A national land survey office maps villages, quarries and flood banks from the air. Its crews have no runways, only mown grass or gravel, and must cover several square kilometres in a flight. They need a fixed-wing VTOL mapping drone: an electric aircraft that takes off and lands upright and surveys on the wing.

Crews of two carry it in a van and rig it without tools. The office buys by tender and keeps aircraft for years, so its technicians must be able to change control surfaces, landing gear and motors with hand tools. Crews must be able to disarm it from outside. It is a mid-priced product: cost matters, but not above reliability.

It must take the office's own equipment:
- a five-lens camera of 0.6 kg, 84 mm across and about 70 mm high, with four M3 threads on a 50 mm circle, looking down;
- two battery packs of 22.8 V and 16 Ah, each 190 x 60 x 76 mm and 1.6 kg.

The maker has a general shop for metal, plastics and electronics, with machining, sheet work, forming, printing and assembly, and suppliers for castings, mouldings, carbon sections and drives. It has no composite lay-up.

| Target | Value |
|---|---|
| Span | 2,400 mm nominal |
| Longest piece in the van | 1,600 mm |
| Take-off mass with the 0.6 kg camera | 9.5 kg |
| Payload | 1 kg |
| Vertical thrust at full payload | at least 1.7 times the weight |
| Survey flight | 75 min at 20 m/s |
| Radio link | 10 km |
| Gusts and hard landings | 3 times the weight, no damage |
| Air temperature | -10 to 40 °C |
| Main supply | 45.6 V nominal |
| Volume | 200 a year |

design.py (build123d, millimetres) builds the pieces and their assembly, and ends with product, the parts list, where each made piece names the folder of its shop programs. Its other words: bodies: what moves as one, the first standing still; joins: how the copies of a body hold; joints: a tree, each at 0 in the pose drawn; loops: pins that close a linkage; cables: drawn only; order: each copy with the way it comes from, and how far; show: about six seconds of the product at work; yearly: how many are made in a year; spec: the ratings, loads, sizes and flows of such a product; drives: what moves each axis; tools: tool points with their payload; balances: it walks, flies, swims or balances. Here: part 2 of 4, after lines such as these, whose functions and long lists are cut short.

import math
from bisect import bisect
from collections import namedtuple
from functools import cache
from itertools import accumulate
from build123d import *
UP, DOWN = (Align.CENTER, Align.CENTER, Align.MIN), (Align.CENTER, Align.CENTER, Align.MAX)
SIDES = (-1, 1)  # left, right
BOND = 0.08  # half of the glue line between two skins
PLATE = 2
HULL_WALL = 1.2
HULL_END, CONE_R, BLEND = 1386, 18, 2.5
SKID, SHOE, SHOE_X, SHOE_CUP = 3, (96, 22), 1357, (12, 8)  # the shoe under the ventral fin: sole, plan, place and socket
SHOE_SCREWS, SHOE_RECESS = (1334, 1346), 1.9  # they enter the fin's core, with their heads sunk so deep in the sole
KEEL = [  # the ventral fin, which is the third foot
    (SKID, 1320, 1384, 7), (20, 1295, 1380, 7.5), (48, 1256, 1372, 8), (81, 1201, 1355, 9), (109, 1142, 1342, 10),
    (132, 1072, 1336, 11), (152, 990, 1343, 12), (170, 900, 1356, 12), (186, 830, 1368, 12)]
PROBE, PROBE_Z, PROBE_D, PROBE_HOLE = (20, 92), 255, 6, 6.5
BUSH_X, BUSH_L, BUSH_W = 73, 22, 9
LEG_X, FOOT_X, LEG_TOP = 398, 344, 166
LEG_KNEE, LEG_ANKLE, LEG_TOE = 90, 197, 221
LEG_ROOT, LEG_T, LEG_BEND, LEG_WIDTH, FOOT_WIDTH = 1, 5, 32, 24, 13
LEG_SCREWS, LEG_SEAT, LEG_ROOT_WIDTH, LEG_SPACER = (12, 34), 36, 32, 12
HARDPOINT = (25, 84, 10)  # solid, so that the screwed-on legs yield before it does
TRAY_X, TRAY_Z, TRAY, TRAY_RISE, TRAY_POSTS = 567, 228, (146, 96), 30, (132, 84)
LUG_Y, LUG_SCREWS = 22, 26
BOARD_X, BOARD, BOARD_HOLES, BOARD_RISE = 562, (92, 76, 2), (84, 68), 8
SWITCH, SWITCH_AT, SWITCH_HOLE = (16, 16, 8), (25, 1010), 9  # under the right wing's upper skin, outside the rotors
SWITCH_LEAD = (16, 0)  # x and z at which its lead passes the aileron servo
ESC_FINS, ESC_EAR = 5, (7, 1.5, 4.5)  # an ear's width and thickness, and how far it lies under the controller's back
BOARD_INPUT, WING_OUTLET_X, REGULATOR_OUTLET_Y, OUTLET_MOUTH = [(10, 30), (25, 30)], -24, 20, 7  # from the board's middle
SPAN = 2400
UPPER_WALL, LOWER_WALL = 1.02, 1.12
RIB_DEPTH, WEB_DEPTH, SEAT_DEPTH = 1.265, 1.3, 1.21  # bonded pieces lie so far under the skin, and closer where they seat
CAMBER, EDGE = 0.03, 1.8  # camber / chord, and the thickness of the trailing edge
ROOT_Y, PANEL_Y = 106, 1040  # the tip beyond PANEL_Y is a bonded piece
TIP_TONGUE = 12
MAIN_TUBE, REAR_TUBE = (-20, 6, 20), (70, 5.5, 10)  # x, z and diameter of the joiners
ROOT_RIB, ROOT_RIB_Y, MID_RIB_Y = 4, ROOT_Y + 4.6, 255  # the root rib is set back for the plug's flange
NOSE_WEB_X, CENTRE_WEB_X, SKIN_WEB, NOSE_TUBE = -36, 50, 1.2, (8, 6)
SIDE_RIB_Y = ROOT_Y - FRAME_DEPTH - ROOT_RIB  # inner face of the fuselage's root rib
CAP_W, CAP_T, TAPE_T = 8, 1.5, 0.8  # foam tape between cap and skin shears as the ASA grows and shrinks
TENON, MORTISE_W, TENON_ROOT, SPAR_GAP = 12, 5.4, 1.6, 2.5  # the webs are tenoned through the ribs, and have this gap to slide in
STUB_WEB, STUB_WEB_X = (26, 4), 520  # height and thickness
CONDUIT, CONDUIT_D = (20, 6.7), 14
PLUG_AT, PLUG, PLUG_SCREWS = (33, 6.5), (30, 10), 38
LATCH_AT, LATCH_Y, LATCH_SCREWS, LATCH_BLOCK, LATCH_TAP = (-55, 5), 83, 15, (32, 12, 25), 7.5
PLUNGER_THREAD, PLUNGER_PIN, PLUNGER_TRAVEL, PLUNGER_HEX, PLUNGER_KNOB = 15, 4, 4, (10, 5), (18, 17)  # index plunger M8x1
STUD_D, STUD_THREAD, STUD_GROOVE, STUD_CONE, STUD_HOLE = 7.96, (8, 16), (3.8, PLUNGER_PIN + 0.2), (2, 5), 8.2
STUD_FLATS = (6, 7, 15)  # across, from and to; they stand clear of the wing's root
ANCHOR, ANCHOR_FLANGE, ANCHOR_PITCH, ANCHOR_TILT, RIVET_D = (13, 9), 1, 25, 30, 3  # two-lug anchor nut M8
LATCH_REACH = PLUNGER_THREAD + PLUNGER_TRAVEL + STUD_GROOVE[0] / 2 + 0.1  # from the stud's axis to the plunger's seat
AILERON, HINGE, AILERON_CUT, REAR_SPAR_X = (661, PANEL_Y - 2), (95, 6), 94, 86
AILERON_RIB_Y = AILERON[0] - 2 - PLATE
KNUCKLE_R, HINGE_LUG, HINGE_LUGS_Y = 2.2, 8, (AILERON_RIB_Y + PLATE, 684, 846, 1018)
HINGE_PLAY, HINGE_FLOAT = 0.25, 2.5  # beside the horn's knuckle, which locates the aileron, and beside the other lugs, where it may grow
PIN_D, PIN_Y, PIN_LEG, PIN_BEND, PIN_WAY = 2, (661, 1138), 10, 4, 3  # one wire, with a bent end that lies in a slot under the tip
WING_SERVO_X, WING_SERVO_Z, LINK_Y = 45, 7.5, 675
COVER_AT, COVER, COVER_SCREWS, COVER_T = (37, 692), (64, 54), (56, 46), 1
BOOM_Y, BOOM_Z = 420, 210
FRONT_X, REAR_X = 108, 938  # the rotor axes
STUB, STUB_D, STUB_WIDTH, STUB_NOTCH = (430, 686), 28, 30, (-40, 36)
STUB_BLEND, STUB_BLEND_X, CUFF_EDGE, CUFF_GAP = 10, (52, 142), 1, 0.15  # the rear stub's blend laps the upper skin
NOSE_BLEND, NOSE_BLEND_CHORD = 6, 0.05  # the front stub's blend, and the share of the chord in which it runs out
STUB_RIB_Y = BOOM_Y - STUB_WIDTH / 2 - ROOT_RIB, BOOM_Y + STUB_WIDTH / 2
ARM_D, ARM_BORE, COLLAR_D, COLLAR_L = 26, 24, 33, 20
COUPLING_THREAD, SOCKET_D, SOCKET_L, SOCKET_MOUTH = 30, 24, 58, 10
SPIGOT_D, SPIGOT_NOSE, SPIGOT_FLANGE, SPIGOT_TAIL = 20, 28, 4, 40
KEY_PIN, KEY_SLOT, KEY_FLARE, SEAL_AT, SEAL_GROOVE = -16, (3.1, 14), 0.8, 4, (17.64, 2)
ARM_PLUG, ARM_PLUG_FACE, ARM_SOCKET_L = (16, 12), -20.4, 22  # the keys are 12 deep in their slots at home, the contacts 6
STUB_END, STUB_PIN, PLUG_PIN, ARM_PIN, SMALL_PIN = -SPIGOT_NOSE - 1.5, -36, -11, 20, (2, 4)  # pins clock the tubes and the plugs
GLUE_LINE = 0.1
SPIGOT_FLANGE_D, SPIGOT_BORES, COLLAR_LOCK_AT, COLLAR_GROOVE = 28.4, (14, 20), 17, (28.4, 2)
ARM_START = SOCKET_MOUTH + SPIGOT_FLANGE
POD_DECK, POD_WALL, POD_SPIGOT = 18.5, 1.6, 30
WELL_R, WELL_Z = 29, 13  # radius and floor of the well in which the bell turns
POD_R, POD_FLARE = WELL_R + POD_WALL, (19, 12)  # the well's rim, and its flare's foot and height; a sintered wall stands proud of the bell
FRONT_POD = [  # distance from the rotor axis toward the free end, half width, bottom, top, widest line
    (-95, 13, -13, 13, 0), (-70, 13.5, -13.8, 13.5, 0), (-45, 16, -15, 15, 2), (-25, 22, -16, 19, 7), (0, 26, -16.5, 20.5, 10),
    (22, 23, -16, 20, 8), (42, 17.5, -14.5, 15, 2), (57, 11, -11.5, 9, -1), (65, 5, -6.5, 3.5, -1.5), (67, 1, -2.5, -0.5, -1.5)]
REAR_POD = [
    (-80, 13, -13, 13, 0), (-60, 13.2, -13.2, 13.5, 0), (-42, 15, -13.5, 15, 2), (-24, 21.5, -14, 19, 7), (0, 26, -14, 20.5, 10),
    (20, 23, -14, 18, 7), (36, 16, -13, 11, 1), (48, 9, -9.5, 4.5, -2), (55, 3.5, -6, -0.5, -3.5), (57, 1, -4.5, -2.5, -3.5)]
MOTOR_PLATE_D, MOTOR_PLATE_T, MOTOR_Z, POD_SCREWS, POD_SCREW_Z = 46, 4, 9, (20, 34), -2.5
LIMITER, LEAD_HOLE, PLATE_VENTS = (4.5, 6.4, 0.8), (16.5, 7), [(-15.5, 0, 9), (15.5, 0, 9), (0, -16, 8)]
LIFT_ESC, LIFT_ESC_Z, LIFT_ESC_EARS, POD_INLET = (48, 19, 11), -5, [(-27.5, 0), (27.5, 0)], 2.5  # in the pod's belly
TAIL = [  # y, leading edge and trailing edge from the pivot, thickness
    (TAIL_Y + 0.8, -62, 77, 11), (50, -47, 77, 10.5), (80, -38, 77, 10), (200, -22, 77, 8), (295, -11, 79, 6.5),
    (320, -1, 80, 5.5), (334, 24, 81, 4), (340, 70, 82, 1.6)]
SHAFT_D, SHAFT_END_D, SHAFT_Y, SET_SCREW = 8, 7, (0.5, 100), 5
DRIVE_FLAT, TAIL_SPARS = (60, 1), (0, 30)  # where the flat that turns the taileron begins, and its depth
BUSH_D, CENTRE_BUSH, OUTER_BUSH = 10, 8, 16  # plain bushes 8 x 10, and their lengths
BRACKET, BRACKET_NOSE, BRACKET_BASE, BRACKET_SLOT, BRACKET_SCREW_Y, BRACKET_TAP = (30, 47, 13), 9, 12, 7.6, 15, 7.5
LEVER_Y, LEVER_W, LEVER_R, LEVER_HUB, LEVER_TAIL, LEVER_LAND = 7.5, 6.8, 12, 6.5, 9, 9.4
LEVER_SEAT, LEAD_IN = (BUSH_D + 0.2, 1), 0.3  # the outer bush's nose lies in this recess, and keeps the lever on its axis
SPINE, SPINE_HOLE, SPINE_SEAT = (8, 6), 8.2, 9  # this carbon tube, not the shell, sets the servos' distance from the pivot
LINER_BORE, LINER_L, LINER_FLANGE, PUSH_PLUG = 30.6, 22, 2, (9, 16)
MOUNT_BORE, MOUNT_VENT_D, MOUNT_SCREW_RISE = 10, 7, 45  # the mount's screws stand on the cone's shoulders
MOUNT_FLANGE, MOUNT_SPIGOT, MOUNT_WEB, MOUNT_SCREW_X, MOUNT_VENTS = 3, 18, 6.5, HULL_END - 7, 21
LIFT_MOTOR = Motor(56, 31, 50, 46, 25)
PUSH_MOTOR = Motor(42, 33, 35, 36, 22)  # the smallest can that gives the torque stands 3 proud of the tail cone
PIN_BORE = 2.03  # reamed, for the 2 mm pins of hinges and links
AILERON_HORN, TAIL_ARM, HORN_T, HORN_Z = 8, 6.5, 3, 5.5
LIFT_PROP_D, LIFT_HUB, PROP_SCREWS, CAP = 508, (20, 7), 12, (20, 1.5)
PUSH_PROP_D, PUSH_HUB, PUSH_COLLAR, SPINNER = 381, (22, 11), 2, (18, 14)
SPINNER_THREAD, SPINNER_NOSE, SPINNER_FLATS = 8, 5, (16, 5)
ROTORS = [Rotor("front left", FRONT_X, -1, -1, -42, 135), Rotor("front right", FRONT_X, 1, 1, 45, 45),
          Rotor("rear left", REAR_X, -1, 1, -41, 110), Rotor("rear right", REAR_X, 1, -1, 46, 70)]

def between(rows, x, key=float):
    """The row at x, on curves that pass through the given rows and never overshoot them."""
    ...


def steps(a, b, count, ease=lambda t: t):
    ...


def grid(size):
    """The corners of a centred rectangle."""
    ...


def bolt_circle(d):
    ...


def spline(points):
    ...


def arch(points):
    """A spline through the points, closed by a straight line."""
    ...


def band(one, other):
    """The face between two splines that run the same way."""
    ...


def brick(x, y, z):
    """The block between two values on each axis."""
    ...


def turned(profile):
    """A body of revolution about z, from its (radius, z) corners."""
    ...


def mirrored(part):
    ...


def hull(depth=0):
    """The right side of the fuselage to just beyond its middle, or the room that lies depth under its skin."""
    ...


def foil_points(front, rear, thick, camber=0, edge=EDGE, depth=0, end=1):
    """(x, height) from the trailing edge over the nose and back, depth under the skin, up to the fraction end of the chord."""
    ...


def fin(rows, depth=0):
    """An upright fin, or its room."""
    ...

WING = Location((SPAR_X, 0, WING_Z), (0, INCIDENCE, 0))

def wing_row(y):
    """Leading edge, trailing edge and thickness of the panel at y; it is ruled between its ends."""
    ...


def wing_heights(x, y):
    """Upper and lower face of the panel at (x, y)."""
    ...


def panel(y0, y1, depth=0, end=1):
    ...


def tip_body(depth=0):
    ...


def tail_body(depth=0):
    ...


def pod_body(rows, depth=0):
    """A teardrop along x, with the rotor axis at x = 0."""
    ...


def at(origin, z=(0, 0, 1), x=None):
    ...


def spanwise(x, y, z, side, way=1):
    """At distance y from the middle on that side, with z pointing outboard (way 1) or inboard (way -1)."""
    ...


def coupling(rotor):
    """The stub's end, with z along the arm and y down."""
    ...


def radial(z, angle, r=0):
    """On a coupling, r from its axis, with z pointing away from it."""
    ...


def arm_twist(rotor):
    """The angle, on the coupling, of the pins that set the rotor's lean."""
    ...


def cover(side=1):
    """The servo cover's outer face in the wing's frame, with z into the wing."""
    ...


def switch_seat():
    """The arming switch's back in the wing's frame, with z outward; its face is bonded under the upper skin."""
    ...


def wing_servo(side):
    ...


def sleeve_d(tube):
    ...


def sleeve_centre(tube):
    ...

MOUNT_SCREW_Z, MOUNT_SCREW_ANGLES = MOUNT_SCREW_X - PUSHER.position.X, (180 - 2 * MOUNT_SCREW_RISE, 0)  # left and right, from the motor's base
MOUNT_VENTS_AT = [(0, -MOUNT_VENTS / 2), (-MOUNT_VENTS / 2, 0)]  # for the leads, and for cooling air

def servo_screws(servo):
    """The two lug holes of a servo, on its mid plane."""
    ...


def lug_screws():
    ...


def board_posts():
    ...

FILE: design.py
def make_lower_tray():
    with BuildPart() as tray:
        with BuildSketch():
            RectangleRounded(TRAY[0] + 2, TRAY[1], 6)
            with Locations(*grid(TRAY_POSTS), *[(x - TRAY_X, y) for x, y in lug_screws() + board_posts()]):
                Circle(1.7, mode=Mode.SUBTRACT)
            with Locations((0, 0)):
                SlotOverall(120, 16, mode=Mode.SUBTRACT)
            with Locations((-12, -28), (-12, 28)):
                SlotOverall(44, 16, mode=Mode.SUBTRACT)
        extrude(amount=PLATE)
    return tray.part


def make_upper_tray():
    with BuildPart() as tray:
        with BuildSketch():
            RectangleRounded(*TRAY, 6)
            with Locations(*grid(TRAY_POSTS)):
                Circle(1.7, mode=Mode.SUBTRACT)
            with Locations((8, -36), (8, 36)):
                SlotOverall(76, 12, mode=Mode.SUBTRACT)
        extrude(amount=PLATE)
    return tray.part


def tray_lug(tube):
    """An eye on a joiner sleeve, with a foot for the avionics tray."""
    bore, rise = sleeve_d(tube) / 2 + 0.08, TRAY_Z - sleeve_centre(tube).Z
    with BuildPart() as lug:
        with BuildSketch(Plane.XZ):
            Circle(bore + 2.5)
            with Locations((0, rise)):
                Rectangle(LUG_SCREWS + 7, 10, align=(Align.CENTER, Align.MAX))
            Rectangle(2 * bore, rise, align=(Align.CENTER, Align.MIN))
            Circle(bore, mode=Mode.SUBTRACT)
        extrude(amount=4, both=True)
        with Locations((-LUG_SCREWS / 2, 0, rise), (LUG_SCREWS / 2, 0, rise)):
            Cylinder(1.15, 8.5, align=DOWN, mode=Mode.SUBTRACT)
    return lug.part


def make_front_lug():
    return tray_lug(MAIN_TUBE)


def make_rear_lug():
    return tray_lug(REAR_TUBE)


def make_distribution_board():
    with BuildPart() as board:
        with BuildSketch():
            RectangleRounded(*BOARD[:2], 3)
            with Locations(*grid(BOARD_HOLES)):
                Circle(1.6, mode=Mode.SUBTRACT)
            with Locations(*BOARD_INPUT):
                Circle(2.2, mode=Mode.SUBTRACT)  # for the battery's leads
        extrude(amount=BOARD[2])
    return board.part


def make_probe_bush():
    """A saddle that is bonded over the nose seam; the pitot tube runs through it along x."""
    with BuildPart() as bush:
        with BuildSketch(Plane.YZ.offset(-BUSH_L / 2)):
            with Locations((0, -5)):
                SlotOverall(BUSH_W + 11, BUSH_W + 1, rotation=90)
        extrude(amount=BUSH_L + 1, dir=(1, 0, 0.2))
        with BuildSketch(Plane.XY.offset(-7)):
            SlotOverall(BUSH_L, BUSH_W)
        extrude(amount=20, mode=Mode.INTERSECT)
        add(hull(-0.08).moved(Pos(-BUSH_X, 0, -PROBE_Z)), mode=Mode.SUBTRACT)
        Cylinder(PROBE_D / 2 + 0.05, 2 * BUSH_L, rotation=(0, 90, 0), mode=Mode.SUBTRACT)
    return bush.part


def make_skid():
    """A broad shoe, screwed on so that it can be changed; its socket clasps both halves of the ventral fin, and its heel guards the pusher."""
    with BuildPart() as skid:
        with BuildSketch():
            SlotOverall(*SHOE)
        extrude(amount=SKID)
        chamfer(skid.edges().group_by(Axis.Z)[0], 1)
        with BuildSketch(Plane.XY.offset(SKID)):
            SlotOverall(SHOE[0] - 2, SHOE_CUP[0])
        extrude(amount=SHOE_CUP[1] - SKID)
        add(fin(KEEL, -0.12).moved(Pos(-SHOE_X, 0, 0)).split(Plane.XY.offset(SKID)), mode=Mode.SUBTRACT)  # the fin stands on the sole
        with Locations(*[(x - SHOE_X, 0) for x in SHOE_SCREWS]):
            Cylinder(1.2, SKID + 1, align=UP, mode=Mode.SUBTRACT)
            Cylinder(2.4, SHOE_RECESS, align=UP, mode=Mode.SUBTRACT)
    return skid.part


# ================================================================ legs
LEG_SLOPE = math.atan2(LEG_TOP - LEG_T, LEG_ANKLE - LEG_KNEE)
LEG_SHIN = math.hypot(LEG_TOP - LEG_T, LEG_ANKLE - LEG_KNEE)
LEG_TANGENT = (LEG_BEND + LEG_T / 2) * math.tan(LEG_SLOPE / 2)  # from a corner of the middle line to the end of its bend
LEG_FLARE = [(LEG_ROOT_WIDTH / 2, LEG_ROOT), (LEG_ROOT_WIDTH / 2, HARDPOINT[1] / 2), (LEG_WIDTH / 2, LEG_KNEE - LEG_TANGENT - 1)]  # widest under the hardpoint


@cache
def make_right_leg():
    knee, ankle = Vector(LEG_KNEE, LEG_TOP - LEG_T / 2), Vector(LEG_ANKLE, LEG_T / 2)
    down = (ankle - knee).normalized()
    top, bottom = knee + down * LEG_TANGENT, ankle - down * LEG_TANGENT
    shin = Plane((0, top.X, top.Y), x_dir=(1, 0, 0), z_dir=(0, -down.Y, down.X))
    length, sweep = (bottom - top).length, FOOT_X - LEG_X
    with BuildPart() as leg:
        for x, width, corners in ((0, LEG_WIDTH, [(LEG_ROOT, knee.Y), knee, top + down]), (sweep, FOOT_WIDTH, [bottom - down, ankle, (LEG_TOE, ankle.Y)])):
            with BuildSketch(Plane.YZ.offset(x)):
                with BuildLine():
                    FilletPolyline(*corners, radius=LEG_BEND + LEG_T / 2)
                trace(line_width=LEG_T)
            extrude(amount=width / 2, both=True)
        with BuildSketch(shin):
            Polygon((-LEG_WIDTH / 2, 1), (LEG_WIDTH / 2, 1), (sweep + FOOT_WIDTH / 2, length - 1), (sweep - FOOT_WIDTH / 2, length - 1), align=None)
        extrude(amount=LEG_T / 2, both=True)
        with BuildSketch(Plane.XY.offset(LEG_TOP)):
            Polygon(*LEG_FLARE, *((-x, y) for x, y in LEG_FLARE[::-1]), align=None)
        extrude(amount=-LEG_T)
        with Locations(*[(0, y, LEG_TOP) for y in LEG_SCREWS]):
            Hole(2.25, LEG_T)
    return leg.part


def make_left_leg():
    return mirrored(make_right_leg())


def make_hardpoint():
    with BuildPart() as block:
        Box(*HARDPOINT, align=UP)
        with Locations(*[(0, s * y) for y in LEG_SCREWS for s in SIDES]):
            Hole(2)  # M4
    return block.part


# ================================================================ wing
def stub_notches(gap=0):
    with BuildSketch() as notches:
        for edge, way in zip(STUB_NOTCH, SIDES):
            with Locations((edge + way * 80, BOOM_Y)):
                RectangleRounded(160 - 2 * gap, STUB_WIDTH - 2 * gap, 3.5)
    return notches.sketch


def skin_openings(lower):
    with BuildSketch() as openings:
        add(stub_notches())
        with Locations((AILERON_CUT, AILERON[0] - 2)):
            RectangleRounded(100, 420, 3.2, align=Align.MIN)
        if lower:
            with Locations(COVER_AT):
                RectangleRounded(COVER[0] + 0.6, COVER[1] + 0.6, 4.3)
            with Locations(((COVER_AT[0] + COVER[0] / 2 + AILERON_CUT) / 2, LINK_Y)):
                RectangleRounded(AILERON_CUT - COVER_AT[0] - COVER[0] / 2 + 16, 9, 3.2)  # room for the link, and for a spanner on it
    return openings.sketch


@cache
def wing_skin(lower):
    with BuildPart() as skin:
        add(panel(ROOT_Y + 2 * BOND, PANEL_Y))
        add(panel(ROOT_Y - 1, PANEL_Y + 1, *((LOWER_WALL, 0.975) if lower else (UPPER_WALL, 0.99))), mode=Mode.SUBTRACT)
        split(bisect_by=Plane.XY.offset(-BOND if lower else BOND), keep=Keep.BOTTOM if lower else Keep.TOP)
        extrude(skin_openings(lower), amount=40, both=True, mode=Mode.SUBTRACT)
    return skin.part


def make_right_upper_skin():
    """The arming switch's button stands in its hole."""
    with BuildPart() as skin:
        add(wing_skin(False))
        with Locations(switch_seat()):
            Cylinder(SWITCH_HOLE / 2, 40, mode=Mode.SUBTRACT)
    return skin.part


def make_right_lower_skin():
    return wing_skin(True)


def make_left_upper_skin():
    return mirrored(wing_skin(False))


def make_left_lower_skin():
    return mirrored(wing_skin(True))


def cap_seat(x, y, which, depth):
    """The height that lies depth inside the upper (0) or the lower (1) skin, on the flat of the spar cap."""
    front, rear = (wing_heights(a * CAP_W / 2, y)[which] for a in SIDES)
    return (front + rear) / 2 + (rear - front) * x / CAP_W + SIDES[which] * ((UPPER_WALL, LOWER_WALL)[which] + depth)


def cap_heights(y, width=PLATE):
    """The inner faces of the upper and the lower spar cap at y, over that width."""
    upper, lower = ([cap_seat(a * width / 2, y, which, TAPE_T + CAP_T) for a in SIDES] for which in (0, 1))
    return min(upper), max(lower)


def mortise_z(y):
    return sum(cap_heights(y)) / 2


def rib(y, holes, thick=PLATE, slots=(), end=0.9):
    """holes: (x, z, diameter); slots: (x, z, length, height). Both edges are notched for the spar caps, with the webs' mortise between them."""
    caps = [cap_heights(y, CAP_W), cap_heights(y + thick, CAP_W)]
    with BuildPart() as plate:
        with BuildSketch():
            with Locations((2 * (SEAT_DEPTH - RIB_DEPTH), 0)):  # it seats on its nose
                add(Face(arch(foil_points(*wing_row(y + thick), CAMBER, EDGE, RIB_DEPTH, end))))
            with Locations((0, min(c[0] for c in caps) + 4.85), (0, max(c[1] for c in caps) - 4.85)):
                RectangleRounded(CAP_W + 3.6, 10, 1.7, mode=Mode.SUBTRACT)
            with Locations((0, mortise_z(y))):
                RectangleRounded(MORTISE_W, TENON + 0.1, TENON_ROOT, mode=Mode.SUBTRACT)
            for x, z, d in holes:
                with Locations((x, z)):
                    Circle(d / 2, mode=Mode.SUBTRACT)
            for x, z, length, height in slots:
                with Locations((x, z)):
                    RectangleRounded(length, height, 3, mode=Mode.SUBTRACT)
        extrude(amount=thick)
    return plate.part


SLEEVE_HOLES = [(*tube[:2], sleeve_d(tube) + 0.1) for tube in (MAIN_TUBE, REAR_TUBE)]
ANCHOR_RIVETS = [tuple(Vector(LATCH_AT) + Vector(a * ANCHOR_PITCH / 2, 0).rotate(Axis.Z, ANCHOR_TILT))[:2] for a in SIDES]


def make_root_rib():
    """One in each wing's root and one in each pad of the fuselage."""
    fixings = [(x + s * pitch / 2, z, d) for (x, z), pitch, d in ((LATCH_AT, LATCH_SCREWS, 3.4), (PLUG_AT, PLUG_SCREWS, 1.7)) for s in SIDES]
    fixings += [(*place, RIVET_D + 0.1) for place in ANCHOR_RIVETS]
    return rib(ROOT_RIB_Y, [*SLEEVE_HOLES, *fixings, (*LATCH_AT, STUD_HOLE)], ROOT_RIB, [(*PLUG_AT, PLUG[0] + 0.3, PLUG[1] + 0.3)])


def make_mid_rib():
    return rib(MID_RIB_Y, [*SLEEVE_HOLES, (*CONDUIT, CONDUIT_D), (-54, 5, 14)])


def make_inner_stub_rib():
    return rib(STUB_RIB_Y[0], [*SLEEVE_HOLES, (*CONDUIT, CONDUIT_D)], ROOT_RIB)


def make_outer_stub_rib():
    return rib(STUB_RIB_Y[1], [(*CONDUIT, CONDUIT_D), (-22, 6, 16)])


def make_aileron_rib():
    return rib(AILERON_RIB_Y, [(*CONDUIT, CONDUIT_D), (-22, 5, 12), (68, 5, 10)])


WEB_SPANS = [(ROOT_RIB_Y + ROOT_RIB, MID_RIB_Y), (MID_RIB_Y + PLATE, STUB_RIB_Y[0]),
             (STUB_RIB_Y[1] + PLATE, AILERON_RIB_Y), (AILERON_RIB_Y + PLATE, PANEL_Y - TIP_TONGUE - 0.1)]


def web(span, edges, notch=None, thick=PLATE):
    """A spanwise plate between the heights edges(y), drawn as (y, z)."""
    ys = steps(*span, 6)
    with BuildPart() as plate:
        with BuildSketch():
            add(band([(y, edges(y)[1] + 0.04) for y in ys], [(y, edges(y)[0] - 0.04) for y in ys]))
            if notch:
                with Locations((notch, -6)):
                    RectangleRounded(10, 19.6, 2, mode=Mode.SUBTRACT)
        extrude(amount=thick)
    return plate.part


WHOLE, LOWER_HALF, UPPER_HALF = (-TENON / 2, TENON / 2), (-TENON / 2, -0.02), (0.02, TENON / 2)  # where two webs meet, they share the mortise


def spar_web(span, *tenons):
    """tenons: (the rib's y, its thickness, the share of its mortise). They carry the lift by bearing, and slide as the skins grow."""
    ys = steps(span[0] + SPAR_GAP, span[1] - SPAR_GAP, 6)
    with BuildPart() as plate:
        with BuildSketch() as outline:
            add(band([(y, cap_heights(y)[1] + 0.04) for y in ys], [(y, cap_heights(y)[0] - 0.04) for y in ys]))
            for y, thick, (low, high) in tenons:
                shoulder, end = (ys[0], y - SPAR_GAP / 2) if y < ys[0] else (ys[-1], y + thick + SPAR_GAP / 2)
                with Locations(((shoulder + end) / 2, mortise_z(y) + (low + high) / 2)):
                    Rectangle(abs(end - shoulder), high - low)
                corners = [outline.vertices().sort_by_distance((x, mortise_z(y) + z))[0] for x in (shoulder, end) for z in (low, high)]
                fillet(corners[:2], TENON_ROOT)
                chamfer([outline.vertices().sort_by_distance(v)[0] for v in corners[2:]], LEAD_IN)
        extrude(amount=PLATE)
    return plate.part


def make_root_web():
    return spar_web(WEB_SPANS[0], (ROOT_RIB_Y, ROOT_RIB, WHOLE), (MID_RIB_Y, PLATE, UPPER_HALF))


def make_mid_web():
    return spar_web(WEB_SPANS[1], (MID_RIB_Y, PLATE, LOWER_HALF), (STUB_RIB_Y[0], ROOT_RIB, WHOLE))


def make_inner_web():
    return spar_web(WEB_SPANS[2], (STUB_RIB_Y[1], PLATE, WHOLE), (AILERON_RIB_Y, PLATE, UPPER_HALF))


def make_outer_web():
    return spar_web(WEB_SPANS[3], (AILERON_RIB_Y, PLATE, LOWER_HALF))


def make_stub_web():
    """Bonded round the stub tube and to both stub ribs, it carries the outer wing's lift across the boom."""
    height, thick = STUB_WEB
    with BuildPart() as plate:
        with BuildSketch():
            with Locations((0, 1)):
                Rectangle(STUB_WIDTH - 2 * GLUE_LINE, height)
            Circle(SPIGOT_D / 2 + GLUE_LINE, mode=Mode.SUBTRACT)
        extrude(amount=thick)
    return plate.part


def make_rear_spar():
    def edges(y):
        upper, lower = wing_heights(REAR_SPAR_X + PLATE, y)
        return upper - SEAT_DEPTH + 0.04, lower + SEAT_DEPTH - 0.04

    return web(WEB_SPANS[3], edges, LINK_Y)


REAR_WEB_X = REAR_SPAR_X + PLATE / 2


def skin_web(x, span):
    """It ties the two skins together and keeps their panels under 50 wide. The wing is bonded at 30 C, in the middle of its summer range."""
    depths = SEAT_DEPTH, RIB_DEPTH if x == REAR_WEB_X else WEB_DEPTH

    def edges(y):
        faces = list(zip(*(wing_heights(x + a * SKIN_WEB / 2, y) for a in SIDES)))
        upper, lower = ((depth - 0.04) * math.hypot(1, (b - a) / SKIN_WEB) for depth, (a, b) in zip(depths, faces))
        return min(faces[0]) - upper, max(faces[1]) + lower

    return web(span, edges, thick=SKIN_WEB)


def make_root_nose_web():
    return skin_web(NOSE_WEB_X, WEB_SPANS[0])


def make_mid_nose_web():
    return skin_web(NOSE_WEB_X, WEB_SPANS[1])


def make_inner_nose_web():
    return skin_web(NOSE_WEB_X, WEB_SPANS[2])


def make_root_centre_web():
    return skin_web(CENTRE_WEB_X, WEB_SPANS[0])


def make_mid_centre_web():
    return skin_web(CENTRE_WEB_X, WEB_SPANS[1])


def make_inner_centre_web():
    return skin_web(CENTRE_WEB_X, WEB_SPANS[2])


def make_root_rear_web():
    return skin_web(REAR_WEB_X, WEB_SPANS[0])


def make_mid_rear_web():
    return skin_web(REAR_WEB_X, WEB_SPANS[1])


def make_inner_rear_web():
    return skin_web(REAR_WEB_X, WEB_SPANS[2])


def make_outer_centre_web():
    return skin_web(CENTRE_WEB_X, (COVER_AT[1] + COVER[1] / 2 + 0.5, WEB_SPANS[3][1]))


@cache
def nose_centre(y):
    """(x, z) of the tube that lies in the leading edge, against both skins."""
    front, reach = wing_row(y)[0], NOSE_TUBE[0] / 2 + SEAT_DEPTH - 0.04
    skin = [(u, *wing_heights(u, y)) for u in steps(front + 1e-6, front + 20, 120, lambda t: t * t)]
    for x in steps(front + reach, front + 15, 400):
        room = [(upper - rise, lower + rise) for u, upper, lower in skin if abs(u - x) < reach for rise in [math.sqrt(reach ** 2 - (u - x) ** 2)]]
        high, low = min(r[0] for r in room), max(r[1] for r in room)
        if low <= high:
            return x, (low + high) / 2


def nose_tube_ends(span, side=1):
    return [Vector(x, side * y, z) for y in (span[0] + 0.5, span[1] - 0.5) for x, z in [nose_centre(y)]]


def nose_tube_length(span):
    return math.floor(math.dist(*nose_tube_ends(span)))


def pin_bore(y0, y1, d=PIN_BORE):
    """A bore on the hinge line, with a lead-in at its outer end."""
    r = d / 2
    return turned([(0, 0), (r, 0), (r, y1 - y0 - LEAD_IN), (r + LEAD_IN, y1 - y0), (0, y1 - y0)]).moved(spanwise(HINGE[0], y0, HINGE[1], 1))


def make_hinge_lug():
    """Bonded to the rear spar with the hinge pin through all four; a gauge sets the play of the horn's knuckle."""
    (x, z), foot, bore = HINGE, REAR_SPAR_X + PLATE + 0.05, pin_bore(0, HINGE_LUG / 2)
    with BuildPart() as lug:
        with BuildSketch(Plane.XZ):
            Polygon((foot, z - 7.5), (foot + 1.5, z - 7.5), (x + 1, z - 1.5), (x, z + KNUCKLE_R - 0.1), (foot + 2, z + 3), (foot, z + 3), align=None)
            with Locations(HINGE):
                Circle(KNUCKLE_R)
        extrude(amount=HINGE_LUG / 2, both=True)
        add([bore, bore.mirror(Plane.XZ)], mode=Mode.SUBTRACT)
    return lug.part


def make_hinge_pin():
    """Only its leg is located, so that the wing can grow along it. Swung down, the leg is the handle to draw it by."""
    length = PIN_Y[1] - PIN_Y[0]
    with BuildPart() as pin:
        with BuildLine(Plane.XZ):
            FilletPolyline((0, 0), (0, length), (PIN_LEG, length), radius=PIN_BEND)
        with BuildSketch():
            Circle(PIN_D / 2)
        sweep()
        chamfer(pin.faces().filter_by(GeomType.PLANE).edges(), LEAD_IN)
    return pin.part


PIN_SCREW = (HINGE[0] + PIN_LEG - 3, PIN_Y[1] + 3.1, HINGE[1] - PIN_D / 2 - 0.05)  # its head closes the leg's slot

@cache
def make_right_tip():
    (x, z), hook, tongue_y, half = HINGE, PIN_Y[1], PANEL_Y - TIP_TONGUE, PIN_WAY / 2
    start, slot, open_below = hook - PIN_BEND - 0.5, PIN_D / 2 + 0.15, (-10, z + half)
    with BuildPart() as room:
        add(tip_body(1.05))
        add(brick((x - half - 1, x + half + 1), (PANEL_Y, start), (z - half - 1, 40)), mode=Mode.SUBTRACT)  # round the pin's way
        add(brick((x - half - 1.2, x + PIN_LEG + 2.5), (start - 2, hook + 24), (-10, 40)), mode=Mode.SUBTRACT)  # round its slots
    with BuildPart() as tip:
        add(tip_body())
        extrude(Face(arch([(u, tongue_y, h) for u, h in foil_points(*wing_row(PANEL_Y), CAMBER, EDGE, RIB_DEPTH, 0.7)])), TIP_TONGUE + 1, (0, 1, 0))
        add(room.part, mode=Mode.SUBTRACT)
        add(panel(tongue_y - 1, PANEL_Y + 5, RIB_DEPTH + 1.6, 0.66).split(Plane.YZ.offset(-18)), mode=Mode.SUBTRACT)
        add(pin_bore(PANEL_Y, start + 1, PIN_WAY - 0.2), mode=Mode.SUBTRACT)
        add(brick((x - half, x + half), (start, SPAN / 2), open_below), mode=Mode.SUBTRACT)  # the pin's way out
        add(brick((x, x + PIN_BEND + 0.5), (start, hook), open_below), mode=Mode.SUBTRACT)  # room for its bend
        add(brick((x, x + PIN_LEG + 1), (hook - slot, hook + slot), (-10, z + slot)), mode=Mode.SUBTRACT)  # slot for its leg
        with Locations(PIN_SCREW):
            Cylinder(3, 10, align=DOWN, mode=Mode.SUBTRACT)
            Cylinder(1.15, 7, align=UP, mode=Mode.SUBTRACT)
    return tip.part


def make_left_tip():
    return mirrored(make_right_tip())


KNUCKLE_L = 9
HORN_KNUCKLE = HINGE_LUGS_Y[0] + HINGE_LUG + HINGE_PLAY, HINGE_LUGS_Y[1] - HINGE_PLAY
MID_KNUCKLE = HINGE_LUGS_Y[2] - HINGE_FLOAT - KNUCKLE_L, HINGE_LUGS_Y[2] - HINGE_FLOAT
END_KNUCKLE = HINGE_LUGS_Y[3] + HINGE_LUG + HINGE_FLOAT, AILERON[1]


@cache
def make_right_aileron():
    x, z = HINGE
    y0, y1 = AILERON
    with BuildPart() as aileron:
        add(panel(y0, y1))
        with BuildSketch(Plane.XZ):
            Polygon((x + 0.6, z), (x + 2.4, z + 7), (160, z + 7), (160, -8), (x + 5.6, -8), align=None)  # bevelled for the throw
        extrude(amount=-SPAN / 2, mode=Mode.INTERSECT)
        add(panel(y0 + 22, y1 - 2, 0.95, 0.95).split(Plane.YZ.offset(x + 5.6)), mode=Mode.SUBTRACT)
        with Locations(spanwise(x, y0, z, 1)):
            Cylinder(KNUCKLE_R, y1 - y0, align=UP)
        for y, play in zip(HINGE_LUGS_Y, ((1, HINGE_PLAY), (HINGE_PLAY, HINGE_FLOAT), (HINGE_FLOAT,) * 2, (HINGE_FLOAT,) * 2)):
            add(brick((x - 5, x + KNUCKLE_R + 0.4), (y - play[0], y + HINGE_LUG + play[1]), (-9, z + KNUCKLE_R + 0.4)), mode=Mode.SUBTRACT)  # room for a lug
        for first, last in ((HORN_KNUCKLE[1], MID_KNUCKLE[0]), (MID_KNUCKLE[1], END_KNUCKLE[0])):
            with BuildSketch(Plane.XZ.offset(-first)), Locations((x - KNUCKLE_R, z)):
                SlotCenterToCenter(2 * KNUCKLE_R, PIN_D + 0.6)  # between the knuckles the pin lies in an open groove
                Rectangle(2 * KNUCKLE_R - 1, 3 * KNUCKLE_R)
            extrude(amount=first - last, mode=Mode.SUBTRACT)
        add(brick((x - 5, x + 4), (LINK_Y - 3.7, LINK_Y + 3.7), (-9, z - 2.8)), mode=Mode.SUBTRACT)  # room for the clevis
        with BuildSketch(Plane.XZ.offset(-LINK_Y)):
            with Locations((x, z - AILERON_HORN)):
                Circle(2.4)
            Polygon((x - 1.5, z), (x - 2.4, z - AILERON_HORN), (x, z - AILERON_HORN - 2.4), (x + 6, z - AILERON_HORN - 1), (x + 6, z), align=None)
            with Locations((x, z - AILERON_HORN)):
                Circle(PIN_BORE / 2, mode=Mode.SUBTRACT)
        extrude(amount=HORN_T / 2, both=True)
        add([pin_bore(*HORN_KNUCKLE), pin_bore(*MID_KNUCKLE, PIN_D + 0.4), pin_bore(*END_KNUCKLE)], mode=Mode.SUBTRACT)  # the middle one only steadies it
        with Locations(spanwise(x + 12, y0, 3, 1), spanwise(x + 12, y1, 3, 1, -1)):
            Cylinder(2.5, 24, align=UP, mode=Mode.SUBTRACT)  # lets the powder out
    return aileron.part


def make_left_aileron():
    return mirrored(make_right_aileron())


@cache
def make_right_servo_frame():
    """Bonded under the upper skin; it carries the servo and the cover."""
    base = Plane(cover() * Pos(0, 0, COVER_T))
    lugs = [(WING.inverse() * Pos(p)).position for p in servo_screws(wing_servo(1))]
    room = panel(COVER_AT[1] - 40, COVER_AT[1] + 40, RIB_DEPTH + 0.08, 0.9).moved(Pos(1.1, 0, 0))  # it seats on its rear wall
    with BuildPart() as frame:
        with BuildSketch(base):
            RectangleRounded(*COVER, 4)
            RectangleRounded(COVER[0] - 4, COVER[1] - 4, 2, mode=Mode.SUBTRACT)
            with Locations(*grid(COVER_SCREWS)):
                Circle(3.4)
        extrude(amount=30)
        for p, wall in zip(lugs, (COVER_AT[0] + COVER[0] / 2 - 1.2, COVER_AT[0] - COVER[0] / 2 + 0.6)):
            add(brick((p.X + math.copysign(3, p.X - wall), wall), (p.Y - 3, p.Y + 3), (p.Z + 1, 30)))
        add(room.fuse(brick((0, 80), (COVER_AT[1] - 35, COVER_AT[1] + 35), (-12, 2))), mode=Mode.INTERSECT)
        split(bisect_by=Plane.YZ.offset(CAP_W / 2 + 0.3))  # clear of the spar cap
        add(brick((WING_SERVO_X + 15, 80), (LINK_Y - 3.6, LINK_Y + 3.6), (-12, 4.6)), mode=Mode.SUBTRACT)  # pushrod
        with Locations(spanwise(CONDUIT[0], COVER_AT[1] - 40, CONDUIT[1], 1)):
            Cylinder(4, 20, align=UP, mode=Mode.SUBTRACT)  # lead
        with Locations(spanwise(SWITCH_LEAD[0], COVER_AT[1] + 20, SWITCH_LEAD[1], 1)):
            Cylinder(1.5, 15, align=UP, mode=Mode.SUBTRACT)  # the arming switch's lead, in the right wing
        with Locations(*[p + (0, 0, 1) for p in lugs]):
            Cylinder(0.85, 5.5, align=UP, mode=Mode.SUBTRACT)
        with Locations(base), Locations(*grid(COVER_SCREWS)):
            Cylinder(0.85, 7, align=UP, mode=Mode.SUBTRACT)
    return frame.part


def make_left_servo_frame():
    return mirrored(make_right_servo_frame())


def make_servo_cover():
    with BuildPart() as plate:
        with BuildSketch():
            RectangleRounded(*COVER, 4)
            with Locations(*grid(COVER_SCREWS)):
                Circle(1.2, mode=Mode.SUBTRACT)
        extrude(amount=COVER_T)
    return plate.part


def make_latch_block():
    """z runs inboard from the root rib; the plunger is screwed in along x."""
    with BuildPart() as block:
        with Locations((LATCH_BLOCK[0] / 2 - LATCH_REACH, 0)):
            Box(*LATCH_BLOCK, align=UP)
        Hole(STUD_HOLE / 2)
        with Locations((-LATCH_SCREWS / 2, 0), (LATCH_SCREWS / 2, 0)):
            Cylinder(1.5, LATCH_TAP, align=UP, mode=Mode.SUBTRACT)  # M3
            Cylinder(1.25, LATCH_TAP + 2, align=UP, mode=Mode.SUBTRACT)
        with Locations(at((-LATCH_REACH, 0, SIDE_RIB_Y - LATCH_Y), (1, 0, 0))):
            Cylinder(3.5, LATCH_BLOCK[0], align=UP, mode=Mode.SUBTRACT)
            Cylinder(4, PLUNGER_THREAD + 1.5, align=UP, mode=Mode.SUBTRACT)  # M8x1
    return block.part


STUD_CATCH = ROOT_RIB_Y - LATCH_Y + PLUNGER_PIN / 2 + 0.05  # the flank that bears on the plunger's pin
STUD_TIP = STUD_CATCH + 2 + STUD_CONE[1]


def make_latch_stud():
    """z runs inboard from the wing's root rib. The cone lifts the plunger, which drops into the groove; the stud is turned in its anchor nut until the wing sits tight."""
    r, root, major, tail, near = STUD_D / 2, STUD_GROOVE[0] / 2, STUD_THREAD[0] / 2, -STUD_THREAD[1], STUD_CATCH - STUD_GROOVE[1]
    with BuildPart() as stud:
        add(turned([(0, tail), (major - 0.8, tail), (major, tail + 0.8), (major, 0), (r, 0), (r, near), (root, near), (root, STUD_CATCH),  # M8
                    (r, STUD_CATCH), (r, STUD_TIP - STUD_CONE[1]), (STUD_CONE[0] / 2, STUD_TIP), (0, STUD_TIP)]))
        for a in SIDES:
            add(brick((a * STUD_FLATS[0] / 2, a * STUD_D), (-STUD_D, STUD_D), STUD_FLATS[1:]), mode=Mode.SUBTRACT)  # flats for a spanner
    return stud.part


# ================================================================ lift booms
def key_angles(rotor):
    """Two pins take the arm's torque; the third lets only its own arm in, and only one way up."""
    return 0, 180, rotor.code


def lapped_skins():
    """The wing's skins and their glue line, which the stubs' blends lap."""
    with BuildPart() as skins:
        add(panel(BOOM_Y - STUB_WIDTH, BOOM_Y + STUB_WIDTH, -CUFF_GAP))
        extrude(stub_notches(0.3), amount=40, both=True, mode=Mode.SUBTRACT)
    return skins.part


def stub_blend(end, radii):
    """The fillet between the rear stub and the wing's back; radii: (z, radius) along the sleeve, whose end is at end."""
    sections = []
    for x in steps(*STUB_BLEND_X, 7):
        axis = (end * Pos(0, 0, x - end.position.X)).position.Z
        r, floor = between(radii, x - end.position.X)[1] - 0.3, wing_heights(x, BOOM_Y)[0]
        rise = floor + CUFF_EDGE + STUB_BLEND - axis
        half, sweep = math.sqrt((r + STUB_BLEND) ** 2 - rise ** 2), math.acos(rise / (r + STUB_BLEND))
        flank = [(half - STUB_BLEND * math.sin(a), axis + rise - STUB_BLEND * math.cos(a)) for a in steps(0, sweep, 5)]
        right, left = ([Vector(x, BOOM_Y + s * y, z) for y, z in (*flank[::-1], (half, floor - 0.6))] for s in SIDES)
        lines = (right[-2], right[-1]), (right[-1], left[-1]), (left[-1], left[-2]), (left[0], right[0])
        sections.append(Wire([spline(right[:-1]), spline(left[-2::-1]), *(Edge.make_line(*ends) for ends in lines)]))
    return Solid.make_loft(sections) - lapped_skins()


def nose_blend(end, flank):
    """The fillet between the leading edge and one flank (-1 or 1) of the front stub, whose end is at end."""
    row, outward = wing_row(BOOM_Y + flank * (STUB_D / 2 + NOSE_BLEND)), Vector(0, flank, 0)

    def on_stub(k, height):
        x, z = foil_points(*row, CAMBER, EDGE, -height, NOSE_BLEND_CHORD)[k]
        rise = z - (end * Pos(0, 0, end.position.X - x)).position.Z
        return Vector(x, BOOM_Y, z) + outward * math.sqrt((STUB_D / 2 - 0.3) ** 2 - rise ** 2)

    sections = []
    for k, share in zip(range(0, 25, 3), steps(0.06, 0.94, 9)):
        reach = NOSE_BLEND * math.sin(math.pi * share)
        top, corner, floor = (on_stub(k, height) for height in (CUFF_EDGE + reach, CUFF_EDGE, -0.6))
        rim = corner + outward * reach
        buried = [rim, Vector(floor.X, rim.Y, floor.Z), Vector(floor.X, top.Y - flank, floor.Z), top - outward, top]
        sections.append(Wire([Edge.make_bezier(top, corner, rim), *(Edge.make_line(*ends) for ends in zip(buried, buried[1:]))]))
    return Solid.make_loft(sections) - lapped_skins()


@cache
def stub_fairing(rotor):
    """The stub's sleeve, and the slice of wing that fills the skins' notch."""
    rear = rotor.x == REAR_X
    end = WING.inverse() * coupling(rotor)
    reach = abs(end.position.X - STUB_NOTCH[rear]) + 3
    radii = [(-reach, SPIGOT_D / 2 + 0.8), (-SOCKET_L - 1, SOCKET_D / 2 + 1.2), (STUB_PIN - 5, STUB_D / 2), (0, STUB_D / 2)]
    blend = [stub_blend(end, radii)] if rear else [nose_blend(end, flank) for flank in SIDES]
    with BuildPart() as fairing:
        add(panel(BOOM_Y - STUB_WIDTH, BOOM_Y + STUB_WIDTH))
        with Locations(end):
            add(turned([(0, -reach), *((r, z) for z, r in radii), (0, 0)]))
        extrude(stub_notches(0.1).faces().sort_by(Axis.X)[rear], amount=40, both=True, mode=Mode.INTERSECT)
        add(blend)
        with Locations(end):
            Cylinder(SPIGOT_D / 2 + 0.06, reach + 5, align=DOWN, mode=Mode.SUBTRACT)
            Cylinder(SOCKET_D / 2 + 0.06, SOCKET_L + 0.2, align=DOWN, mode=Mode.SUBTRACT)
            with Locations(*[radial(KEY_PIN, a) for a in key_angles(rotor)], radial(STUB_PIN, 90)):
                Cylinder(1.6, STUB_D, align=UP, mode=Mode.SUBTRACT)
    return fairing.part


def make_right_front_fairing():
    return stub_fairing(ROTORS[1])


def make_right_rear_fairing():
    return stub_fairing(ROTORS[3])


def make_left_front_fairing():
    return mirrored(stub_fairing(ROTORS[1]))


def make_left_rear_fairing():
    return mirrored(stub_fairing(ROTORS[3]))


STUB_TUBE = (STUB[0] - STUB_END, STUB[1] + STUB_END)
STUB_TUBE_PINS = STUB_END - STUB_PIN, STUB_TUBE[1] - STUB_TUBE[0] - STUB_END + STUB_PIN
STUB_PORT, STUB_PORT_D = round(sleeve_centre(CONDUIT).X - STUB_TUBE[0]), 12


def make_stub_tube():
    with BuildPart() as tube:
        Cylinder(SPIGOT_D / 2, STUB_TUBE[1] - STUB_TUBE[0], align=UP)
        Hole(SPIGOT_D / 2 - 1)
        with Locations((0, 0, STUB_PORT)):
            Cylinder(STUB_PORT_D / 2, SPIGOT_D + 2, rotation=(0, 90, 0), mode=Mode.SUBTRACT)  # cable way
        with Locations(*[radial(z, -90) for z in STUB_TUBE_PINS]):
            Cylinder(1.55, SPIGOT_D, align=UP, mode=Mode.SUBTRACT)
    return tube.part


SOCKET_BORE, SPIGOT_FIT, KEY_PIN_BORE, SMALL_PIN_BORE = SPIGOT_D + 0.04, SPIGOT_D - 0.02, 2.98, SMALL_PIN[0] + 0.1
SOCKET_SEAT, SPIGOT_TAIL_D = SPIGOT_D + 2 * GLUE_LINE, ARM_BORE - 2 * GLUE_LINE
PLUG_BORE, PLUG_SEAT = ARM_PLUG[0] + 0.1, ARM_PLUG_FACE + ARM_PLUG[1]
SOCKET_PINS = [*((KEY_PIN, a) for a in sorted({a for rotor in ROTORS for a in key_angles(rotor)})), (STUB_PIN, 90)]
COLLAR_LIP, COLLAR_RELIEF, COLLAR_GAP = ARM_D + 0.2, (COUPLING_THREAD + 0.2, 3), 0.5


def make_coupling_socket():
    """It has the holes of all four codes; the fairing leaves one of them open."""
    r, bore, seat = COUPLING_THREAD / 2, SOCKET_BORE / 2, SOCKET_SEAT / 2
    with BuildPart() as socket:
        add(turned([(bore, STUB_END), (seat, STUB_END), (seat, -SOCKET_L), (SOCKET_D / 2 - 0.5, -SOCKET_L), (SOCKET_D / 2, 0.5 - SOCKET_L), (SOCKET_D / 2, 0),
                    (r, 0), (r, SOCKET_MOUTH - 0.7), (r - 0.7, SOCKET_MOUTH), (bore + 0.7, SOCKET_MOUTH), (bore, SOCKET_MOUTH - 1.5)]))  # M30x1
        with Locations(*[radial(z, a) for z, a in SOCKET_PINS]):
            Cylinder(KEY_PIN_BORE / 2, SOCKET_D, align=UP, mode=Mode.SUBTRACT)
    return socket.part


def spigot_pins(rotor):
    return (PLUG_PIN, -90), (ARM_START + ARM_PIN, arm_twist(rotor))


def coupling_spigot(rotor):
    """Its nose shrouds the contacts, and is keyed before they or the collar's thread meet."""
    slot, depth = KEY_SLOT[0] / 2, KEY_SLOT[1]
    r, tail, flange, plug, end = SPIGOT_FIT / 2, SPIGOT_TAIL_D / 2, SPIGOT_FLANGE_D / 2, PLUG_BORE / 2, ARM_START + SPIGOT_TAIL
    root, half, (neck, bore) = SEAL_GROOVE[0] / 2, SEAL_GROOVE[1] / 2, (size / 2 for size in SPIGOT_BORES)
    with BuildPart() as spigot:
        add(turned([(plug, -SPIGOT_NOSE), (r - 0.6, -SPIGOT_NOSE), (r, 1 - SPIGOT_NOSE),
                    (r, SEAL_AT - half), (root, SEAL_AT - half), (root, SEAL_AT + half), (r, SEAL_AT + half),  # groove for O-ring 17 x 1.5
                    (r, SOCKET_MOUTH), (flange, SOCKET_MOUTH), (flange, ARM_START), (tail, ARM_START), (tail, end - 0.5), (tail - 0.5, end),
                    (bore, end), (bore, ARM_START + 1), (neck, ARM_START + 1), (neck, PLUG_SEAT), (plug, PLUG_SEAT)]))
        flank = [(slot + KEY_FLARE, -SPIGOT_NOSE), (slot, KEY_FLARE - SPIGOT_NOSE), (slot, depth - SPIGOT_NOSE)]
        for a in key_angles(rotor):
            with BuildSketch(Plane.YZ.rotated((0, 0, a))):
                Polygon(*flank, *((-y, z) for y, z in flank[::-1]), align=None)
            extrude(amount=SPIGOT_D, mode=Mode.SUBTRACT)
        with Locations(*[radial(z, a) for z, a in spigot_pins(rotor)]):
            Cylinder(SMALL_PIN_BORE / 2, ARM_D, align=UP, mode=Mode.SUBTRACT)
    return spigot.part


def make_front_left_spigot():
    return coupling_spigot(ROTORS[0])


def make_front_right_spigot():
    return coupling_spigot(ROTORS[1])


def make_rear_left_spigot():
    return coupling_spigot(ROTORS[2])


def make_rear_right_spigot():
    return coupling_spigot(ROTORS[3])


def make_collar():
    """An O-ring in its lip rubs on the arm, so that it can't shake loose."""
    r, thread, lip, relief = COLLAR_D / 2, COUPLING_THREAD / 2, COLLAR_LIP / 2, COLLAR_RELIEF[0] / 2
    mouth, tapped, end = COLLAR_GAP, ARM_START - COLLAR_RELIEF[1], COLLAR_GAP + COLLAR_L
    with BuildPart() as collar:
        add(turned([(thread, mouth), (r - 0.3, mouth), (r, mouth + 0.3), (r, end - 0.8), (r - 0.8, end), (lip, end), (lip, ARM_START),
                    (relief, ARM_START), (relief, tapped), (thread, tapped)]))  # M30x1, with its relief
        with Locations((0, 0, COLLAR_LOCK_AT)):
            Cylinder(COLLAR_GROOVE[0] / 2, COLLAR_GROOVE[1], mode=Mode.SUBTRACT)  # groove for O-ring 26 x 1.5
    return collar.part


def motor_pod(rows):
    """The motor stands sunk in a well. It draws its air in past the controller's sides, and through the gap round its bell."""
    root, seat, ear = rows[0][0], MOTOR_Z - MOTOR_PLATE_T, LIFT_ESC_Z - ESC_EAR[2]
    with BuildPart() as room:
        add(pod_body(rows, POD_WALL))
        with Locations((0, 0, WELL_Z - POD_WALL)):
            Cylinder(POD_R - 0.1, POD_DECK, align=UP, mode=Mode.SUBTRACT)  # floor and wall of the well
        split(bisect_by=Plane.XY.offset(POD_DECK - POD_WALL), keep=Keep.BOTTOM)
        with Locations(*[(x, y, seat) for x, y in grid(POD_SCREWS)]):
            Cylinder(4.8, 40, align=DOWN, mode=Mode.SUBTRACT)  # pillars under the motor plate
        with Locations(*[(x, y, ear + 6.5) for x, y in LIFT_ESC_EARS]):
            Box(12, 12, 20, align=DOWN, mode=Mode.SUBTRACT)  # bosses for the controller
    with BuildPart() as shell:
        add(pod_body(rows))
        add(turned([(0, 0), (POD_FLARE[0], 0), (POD_R, POD_FLARE[1]), (POD_R, POD_DECK + 3), (0, POD_DECK + 3)]).rotate(Axis.Z, 90))
        split(bisect_by=Plane.XY.offset(POD_DECK), keep=Keep.BOTTOM)
        with Locations(at((root, 0, 0), (-1, 0, 0))):
            Cylinder(SPIGOT_TAIL_D / 2, POD_SPIGOT, align=UP)
        add(room.part, mode=Mode.SUBTRACT)
        with Locations(at((root + 12, 0, 0), (-1, 0, 0))):
            Cylinder(9.5, POD_SPIGOT + 12, align=UP, mode=Mode.SUBTRACT)
        with Locations((root - ARM_PIN, 0, 0)):
            Cylinder(SMALL_PIN_BORE / 2, ARM_D, align=DOWN, mode=Mode.SUBTRACT)
        with Locations((0, 0, seat)):
            Cylinder(MOTOR_PLATE_D / 2 + 0.3, 20, align=UP, mode=Mode.SUBTRACT)
        with Locations((0, 0, WELL_Z)):
            Cylinder(WELL_R, POD_DECK, align=UP, mode=Mode.SUBTRACT)
        with Locations(*[(x, y, POD_SCREW_Z) for x, y in grid(POD_SCREWS)]):
            Cylinder(LIMITER[0] / 2 + 0.15, 20, mode=Mode.SUBTRACT)
            Cylinder(LIMITER[1] / 2 + 0.2, 30, align=DOWN, mode=Mode.SUBTRACT)
        with BuildSketch():
            RectangleRounded(LIFT_ESC[0] + 0.8, LIFT_ESC[1] + 2 * POD_INLET, 3)  # also the drain
        extrude(amount=-20, mode=Mode.SUBTRACT)
        with BuildSketch(Plane.XY.offset(ear)):
            SlotCenterToCenter(math.dist(*LIFT_ESC_EARS), ESC_EAR[0] + 1)
        extrude(amount=-20, mode=Mode.SUBTRACT)
        with Locations(*[(x, y, ear) for x, y in LIFT_ESC_EARS]):
            Cylinder(0.85, 6.5, align=UP, mode=Mode.SUBTRACT)
    return shell.part


def make_front_pod():
    return motor_pod(FRONT_POD)


def make_rear_pod():
    return motor_pod(REAR_POD)


def make_motor_plate():
    with BuildPart() as plate:
        with BuildSketch():
            Circle(MOTOR_PLATE_D / 2)
            Circle(4, mode=Mode.SUBTRACT)
            with Locations((0, LEAD_HOLE[0])):
                Circle(LEAD_HOLE[1] / 2, mode=Mode.SUBTRACT)
            for x, y, d in PLATE_VENTS:
                with Locations((x, y)):
                    Circle(d / 2, mode=Mode.SUBTRACT)  # under the openings of the motor's base
            with Locations(*grid(POD_SCREWS)):
                Circle(1.5, mode=Mode.SUBTRACT)  # M3
        extrude(amount=MOTOR_PLATE_T)
        with Locations(*[at((x, y, 0), (0, 0, -1)) for x, y in bolt_circle(LIFT_MOTOR.bolts)]):
            CounterSinkHole(1.7, 3.4, counter_sink_angle=90)
    return plate.part


def make_propeller_cap():
    with BuildPart() as cap:
        with BuildSketch():
            Circle(CAP[0] / 2)
            Circle(2.1, mode=Mode.SUBTRACT)
            with Locations((-PROP_SCREWS / 2, 0), (PROP_SCREWS / 2, 0)):
                Circle(1.6, mode=Mode.SUBTRACT)
        extrude(amount=CAP[1])
    return cap.part


# ================================================================ tail
@cache
def make_right_taileron():
    """Its shaft is potted in with epoxy, in a jig, so that the sintered socket is no fit."""
    root, gap = TAIL[0][0], 0.15
    with BuildPart() as room:
        add(tail_body(0.9))
        add(brick((-5.5, 5.5), (root, SHAFT_Y[1] + 3), (-10, 10)), mode=Mode.SUBTRACT)  # socket of the shaft
        for x in TAIL_SPARS:
            add(brick((x - 0.5, x + 0.5), (root, 250), (-10, 10)), mode=Mode.SUBTRACT)
    with BuildPart() as socket:
        with Locations(spanwise(0, root, 0, 1)):
            Cylinder(SHAFT_END_D / 2 + gap, SHAFT_Y[1] - root + 4, align=UP)  # open to the hollow, for the powder
            Cone(SHAFT_END_D / 2 + gap + 0.3, SHAFT_END_D / 2 + gap, 0.6, align=UP)
        add(brick((-4, 4), (DRIVE_FLAT[0] + 0.5, SHAFT_Y[1] + 5), (-4, DRIVE_FLAT[1] - SHAFT_END_D / 2 - gap)), mode=Mode.SUBTRACT)
    with BuildPart() as tail:
        add(tail_body())
        add([room.part, socket.part], mode=Mode.SUBTRACT)
        for x, d in ((-22, 4.4), (18, 4.4), (37, 4)):
            with Locations(spanwise(x, root, 0, 1)):
                Cylinder(d / 2, 12, mode=Mode.SUBTRACT)  # lets the powder out
        with Locations(*[(x, TAIL[4][0] - 20, 0) for x in (2, 15, 35)]):
            Cylinder(2, 6, align=DOWN, mode=Mode.SUBTRACT)  # lets air blow through, and drains it
    return tail.part


def make_left_taileron():
    return mirrored(make_right_taileron())


SHAFT_FIT = SHAFT_D - 0.01  # a push fit in the lever
SHAFT_FLAT = (5, 0.5)  # length and depth of the flat under the lever's set screw


def make_tail_shaft():
    """z is the distance from the aircraft's middle; both flats face +x, and the set screw in the first keeps the taileron on."""
    (first, last), step, r, end = SHAFT_Y, TAIL[0][0], SHAFT_FIT / 2, SHAFT_END_D / 2
    with BuildPart() as shaft:
        add(turned([(0, first), (r - 0.3, first), (r, first + 0.3), (r, step), (end, step), (end, last - 0.5), (end - 0.5, last), (0, last)]))
        with Locations((SHAFT_D / 2, 0, LEVER_Y)):
            Box(2 * SHAFT_FLAT[1], SHAFT_D, SHAFT_FLAT[0], mode=Mode.SUBTRACT)
        add(brick((end - DRIVE_FLAT[1], r), (-r, r), (DRIVE_FLAT[0], last)), mode=Mode.SUBTRACT)
    return shaft.part


LEVER_RELIEF = 0.3


def lever_outline(arm=True):
    with BuildSketch() as outline:
        Circle(LEVER_HUB)
        with Locations((LEVER_TAIL - 4, 0)):
            RectangleRounded(8, 7, 1)
        if arm:
            Polygon((0, 3.6), (-LEVER_R, 2.3), (-LEVER_R, -2.3), (0, -3.6), align=None)
            with Locations((-LEVER_R, 0)):
                Circle(2.3)
    return outline.sketch


def make_tail_lever():
    """The arm points to -x and the set screw enters from +x; the land runs on the centre bush, and the recess on the outer one."""
    (seat, depth), bore, face = LEVER_SEAT, SHAFT_D / 2, LEVER_W / 2
    with BuildPart() as lever:
        extrude(lever_outline(), amount=HORN_T / 2, both=True)
        extrude(Plane.XY.offset(face) * lever_outline(arm=False), amount=LEVER_RELIEF - LEVER_W)
        Cylinder(LEVER_LAND / 2, LEVER_W)
        add(turned([(0, -face), (bore, -face), (bore, face - depth - LEAD_IN), (bore + LEAD_IN, face - depth), (seat / 2, face - depth),
                    (seat / 2, face - LEAD_IN), (seat / 2 + LEAD_IN, face), (0, face)]), mode=Mode.SUBTRACT)
        with Locations((-LEVER_R, 0)):
            Hole(PIN_BORE / 2)
        with Locations(at((0, 0, 0), (1, 0, 0))):
            Cylinder(1.5, LEVER_TAIL, align=UP, mode=Mode.SUBTRACT)  # M3
    return lever.part


def make_tail_bracket():
    """It reaches from pad to pad; its three walls carry the pivot's bushes in one reamed bore."""
    length, width, height = BRACKET
    base = BRACKET_NOSE - length
    with BuildPart() as bracket:
        add(brick((base, BRACKET_NOSE), (-width / 2, width / 2), (-height / 2, height / 2)))
        with Locations(*[at((base + BRACKET_BASE, s * LEVER_Y, 0), (1, 0, 0), (0, 1, 0)) for s in SIDES]):
            Box(BRACKET_SLOT, height, length, align=UP, mode=Mode.SUBTRACT)
        with Locations(*[at((base, s * BRACKET_SCREW_Y, 0), (1, 0, 0)) for s in SIDES]):
            Cylinder(1.5, BRACKET_TAP, align=UP, mode=Mode.SUBTRACT)  # M3
            Cylinder(1.25, BRACKET_TAP + 2, align=UP, mode=Mode.SUBTRACT)
        with Locations(at((base, 0, 0), (1, 0, 0))):
            add(turned([(0, 0), (SPINE_HOLE / 2, 0), (SPINE_HOLE / 2, SPINE_SEAT), (0, SPINE_SEAT + 0.3 * SPINE_HOLE)]), mode=Mode.SUBTRACT)
        Cylinder(BUSH_D / 2, width, rotation=(90, 0, 0), mode=Mode.SUBTRACT)  # 10 H7
    return bracket.part


MOUNT_R, LINER_R = LINER_BORE / 2 - 0.03, CONE_R - HULL_WALL - 0.15


def make_cone_liner():
    """Bonded into both shells, it laps their seams, seats the pusher mount and keeps the motor's heat from the ASA."""
    bore = LINER_BORE / 2
    with BuildPart() as liner:
        add(turned([(bore, -LINER_L), (LINER_R - 0.4, -LINER_L), (LINER_R, 0.4 - LINER_L), (LINER_R, 0), (CONE_R, 0), (CONE_R, LINER_FLANGE), (bore, LINER_FLANGE)]))
        with Locations(*[radial(MOUNT_SCREW_X - HULL_END - BOND, a) for a in MOUNT_SCREW_ANGLES]):
            Cylinder(1.6, CONE_R, align=UP, mode=Mode.SUBTRACT)
    return liner.part


def make_pusher_mount():
    """A plug in the cone's liner, and the tail's hatch: the levers and their links come out behind it. The motor stands on z = 0."""
    depth = MOUNT_FLANGE + MOUNT_SPIGOT
    with BuildPart() as mount:
        add(turned([(MOUNT_BORE / 2, 0), (CONE_R - 0.5, 0), (CONE_R, -0.5), (CONE_R, -MOUNT_FLANGE), (MOUNT_R, -MOUNT_FLANGE),
                    (MOUNT_R, 0.8 - depth), (MOUNT_R - 0.8, -depth), (MOUNT_BORE / 2, -depth)]))
        with Locations(*[at((x, y, -depth), (0, 0, -1)) for x, y in bolt_circle(PUSH_MOTOR.bolts)]):
            CounterBoreHole(1.7, 3, depth - MOUNT_WEB)
        with Locations(*MOUNT_VENTS_AT):
            Hole(MOUNT_VENT_D / 2)
        with Locations(*[radial(MOUNT_SCREW_Z, a) for a in MOUNT_SCREW_ANGLES]):
            Cylinder(1.5, CONE_R, align=UP, mode=Mode.SUBTRACT)  # M3
    return mount.part


def make_spinner_nut():
    r, length = SPINNER[0] / 2, SPINNER[1]
    with BuildPart() as nut:
        Cylinder(r, length, align=UP)
        fillet(nut.edges().group_by(Axis.Z)[-1], SPINNER_NOSE)
        Cylinder(3, SPINNER_THREAD, align=UP, mode=Mode.SUBTRACT)  # M6
        Hole(2.5)
        with BuildSketch(Plane.XY.offset(SPINNER_FLATS[1])), Locations((-r, 0), (r, 0)):
            Rectangle(2 * r - SPINNER_FLATS[0], 2 * r)  # flats for a spanner
        extrude(amount=length, mode=Mode.SUBTRACT)
    return nut.part


# ================================================================ bought units
def motor_base(motor):
    with BuildPart() as base:
        with BuildSketch():
            Circle(motor.base / 2)
            with PolarLocations(motor.base / 2, 4):
                Circle(motor.base * 0.2, mode=Mode.SUBTRACT)  # open between four arms, for air and leads
            with Locations(*bolt_circle(motor.bolts)):
                Circle(1.5, mode=Mode.SUBTRACT)
        extrude(amount=4)
        Cylinder(7.5, motor.height - 5, align=UP)  # bearing tube
        Hole(4.5)
        with Locations(*[(0, 0, z) for z in motor_bearings(motor)]):
            Cylinder(5.5, 5, align=UP, mode=Mode.SUBTRACT)
    return base.part


def motor_bearings(motor):
    return 0, motor.height - 10


def motor_stator(motor):
    r = motor.stator / 2
    with BuildPart() as stator:
        with Locations((0, 0, motor.height / 2)):
            Cylinder(r, motor.height - 13)  # the teeth
            Cylinder(r - 1.5, motor.height - 11)  # their coils
            Hole(7.5)
            with PolarLocations(r, 12):
                Box(r * 0.7, r * 0.08, motor.height, mode=Mode.SUBTRACT)
    return stator.part
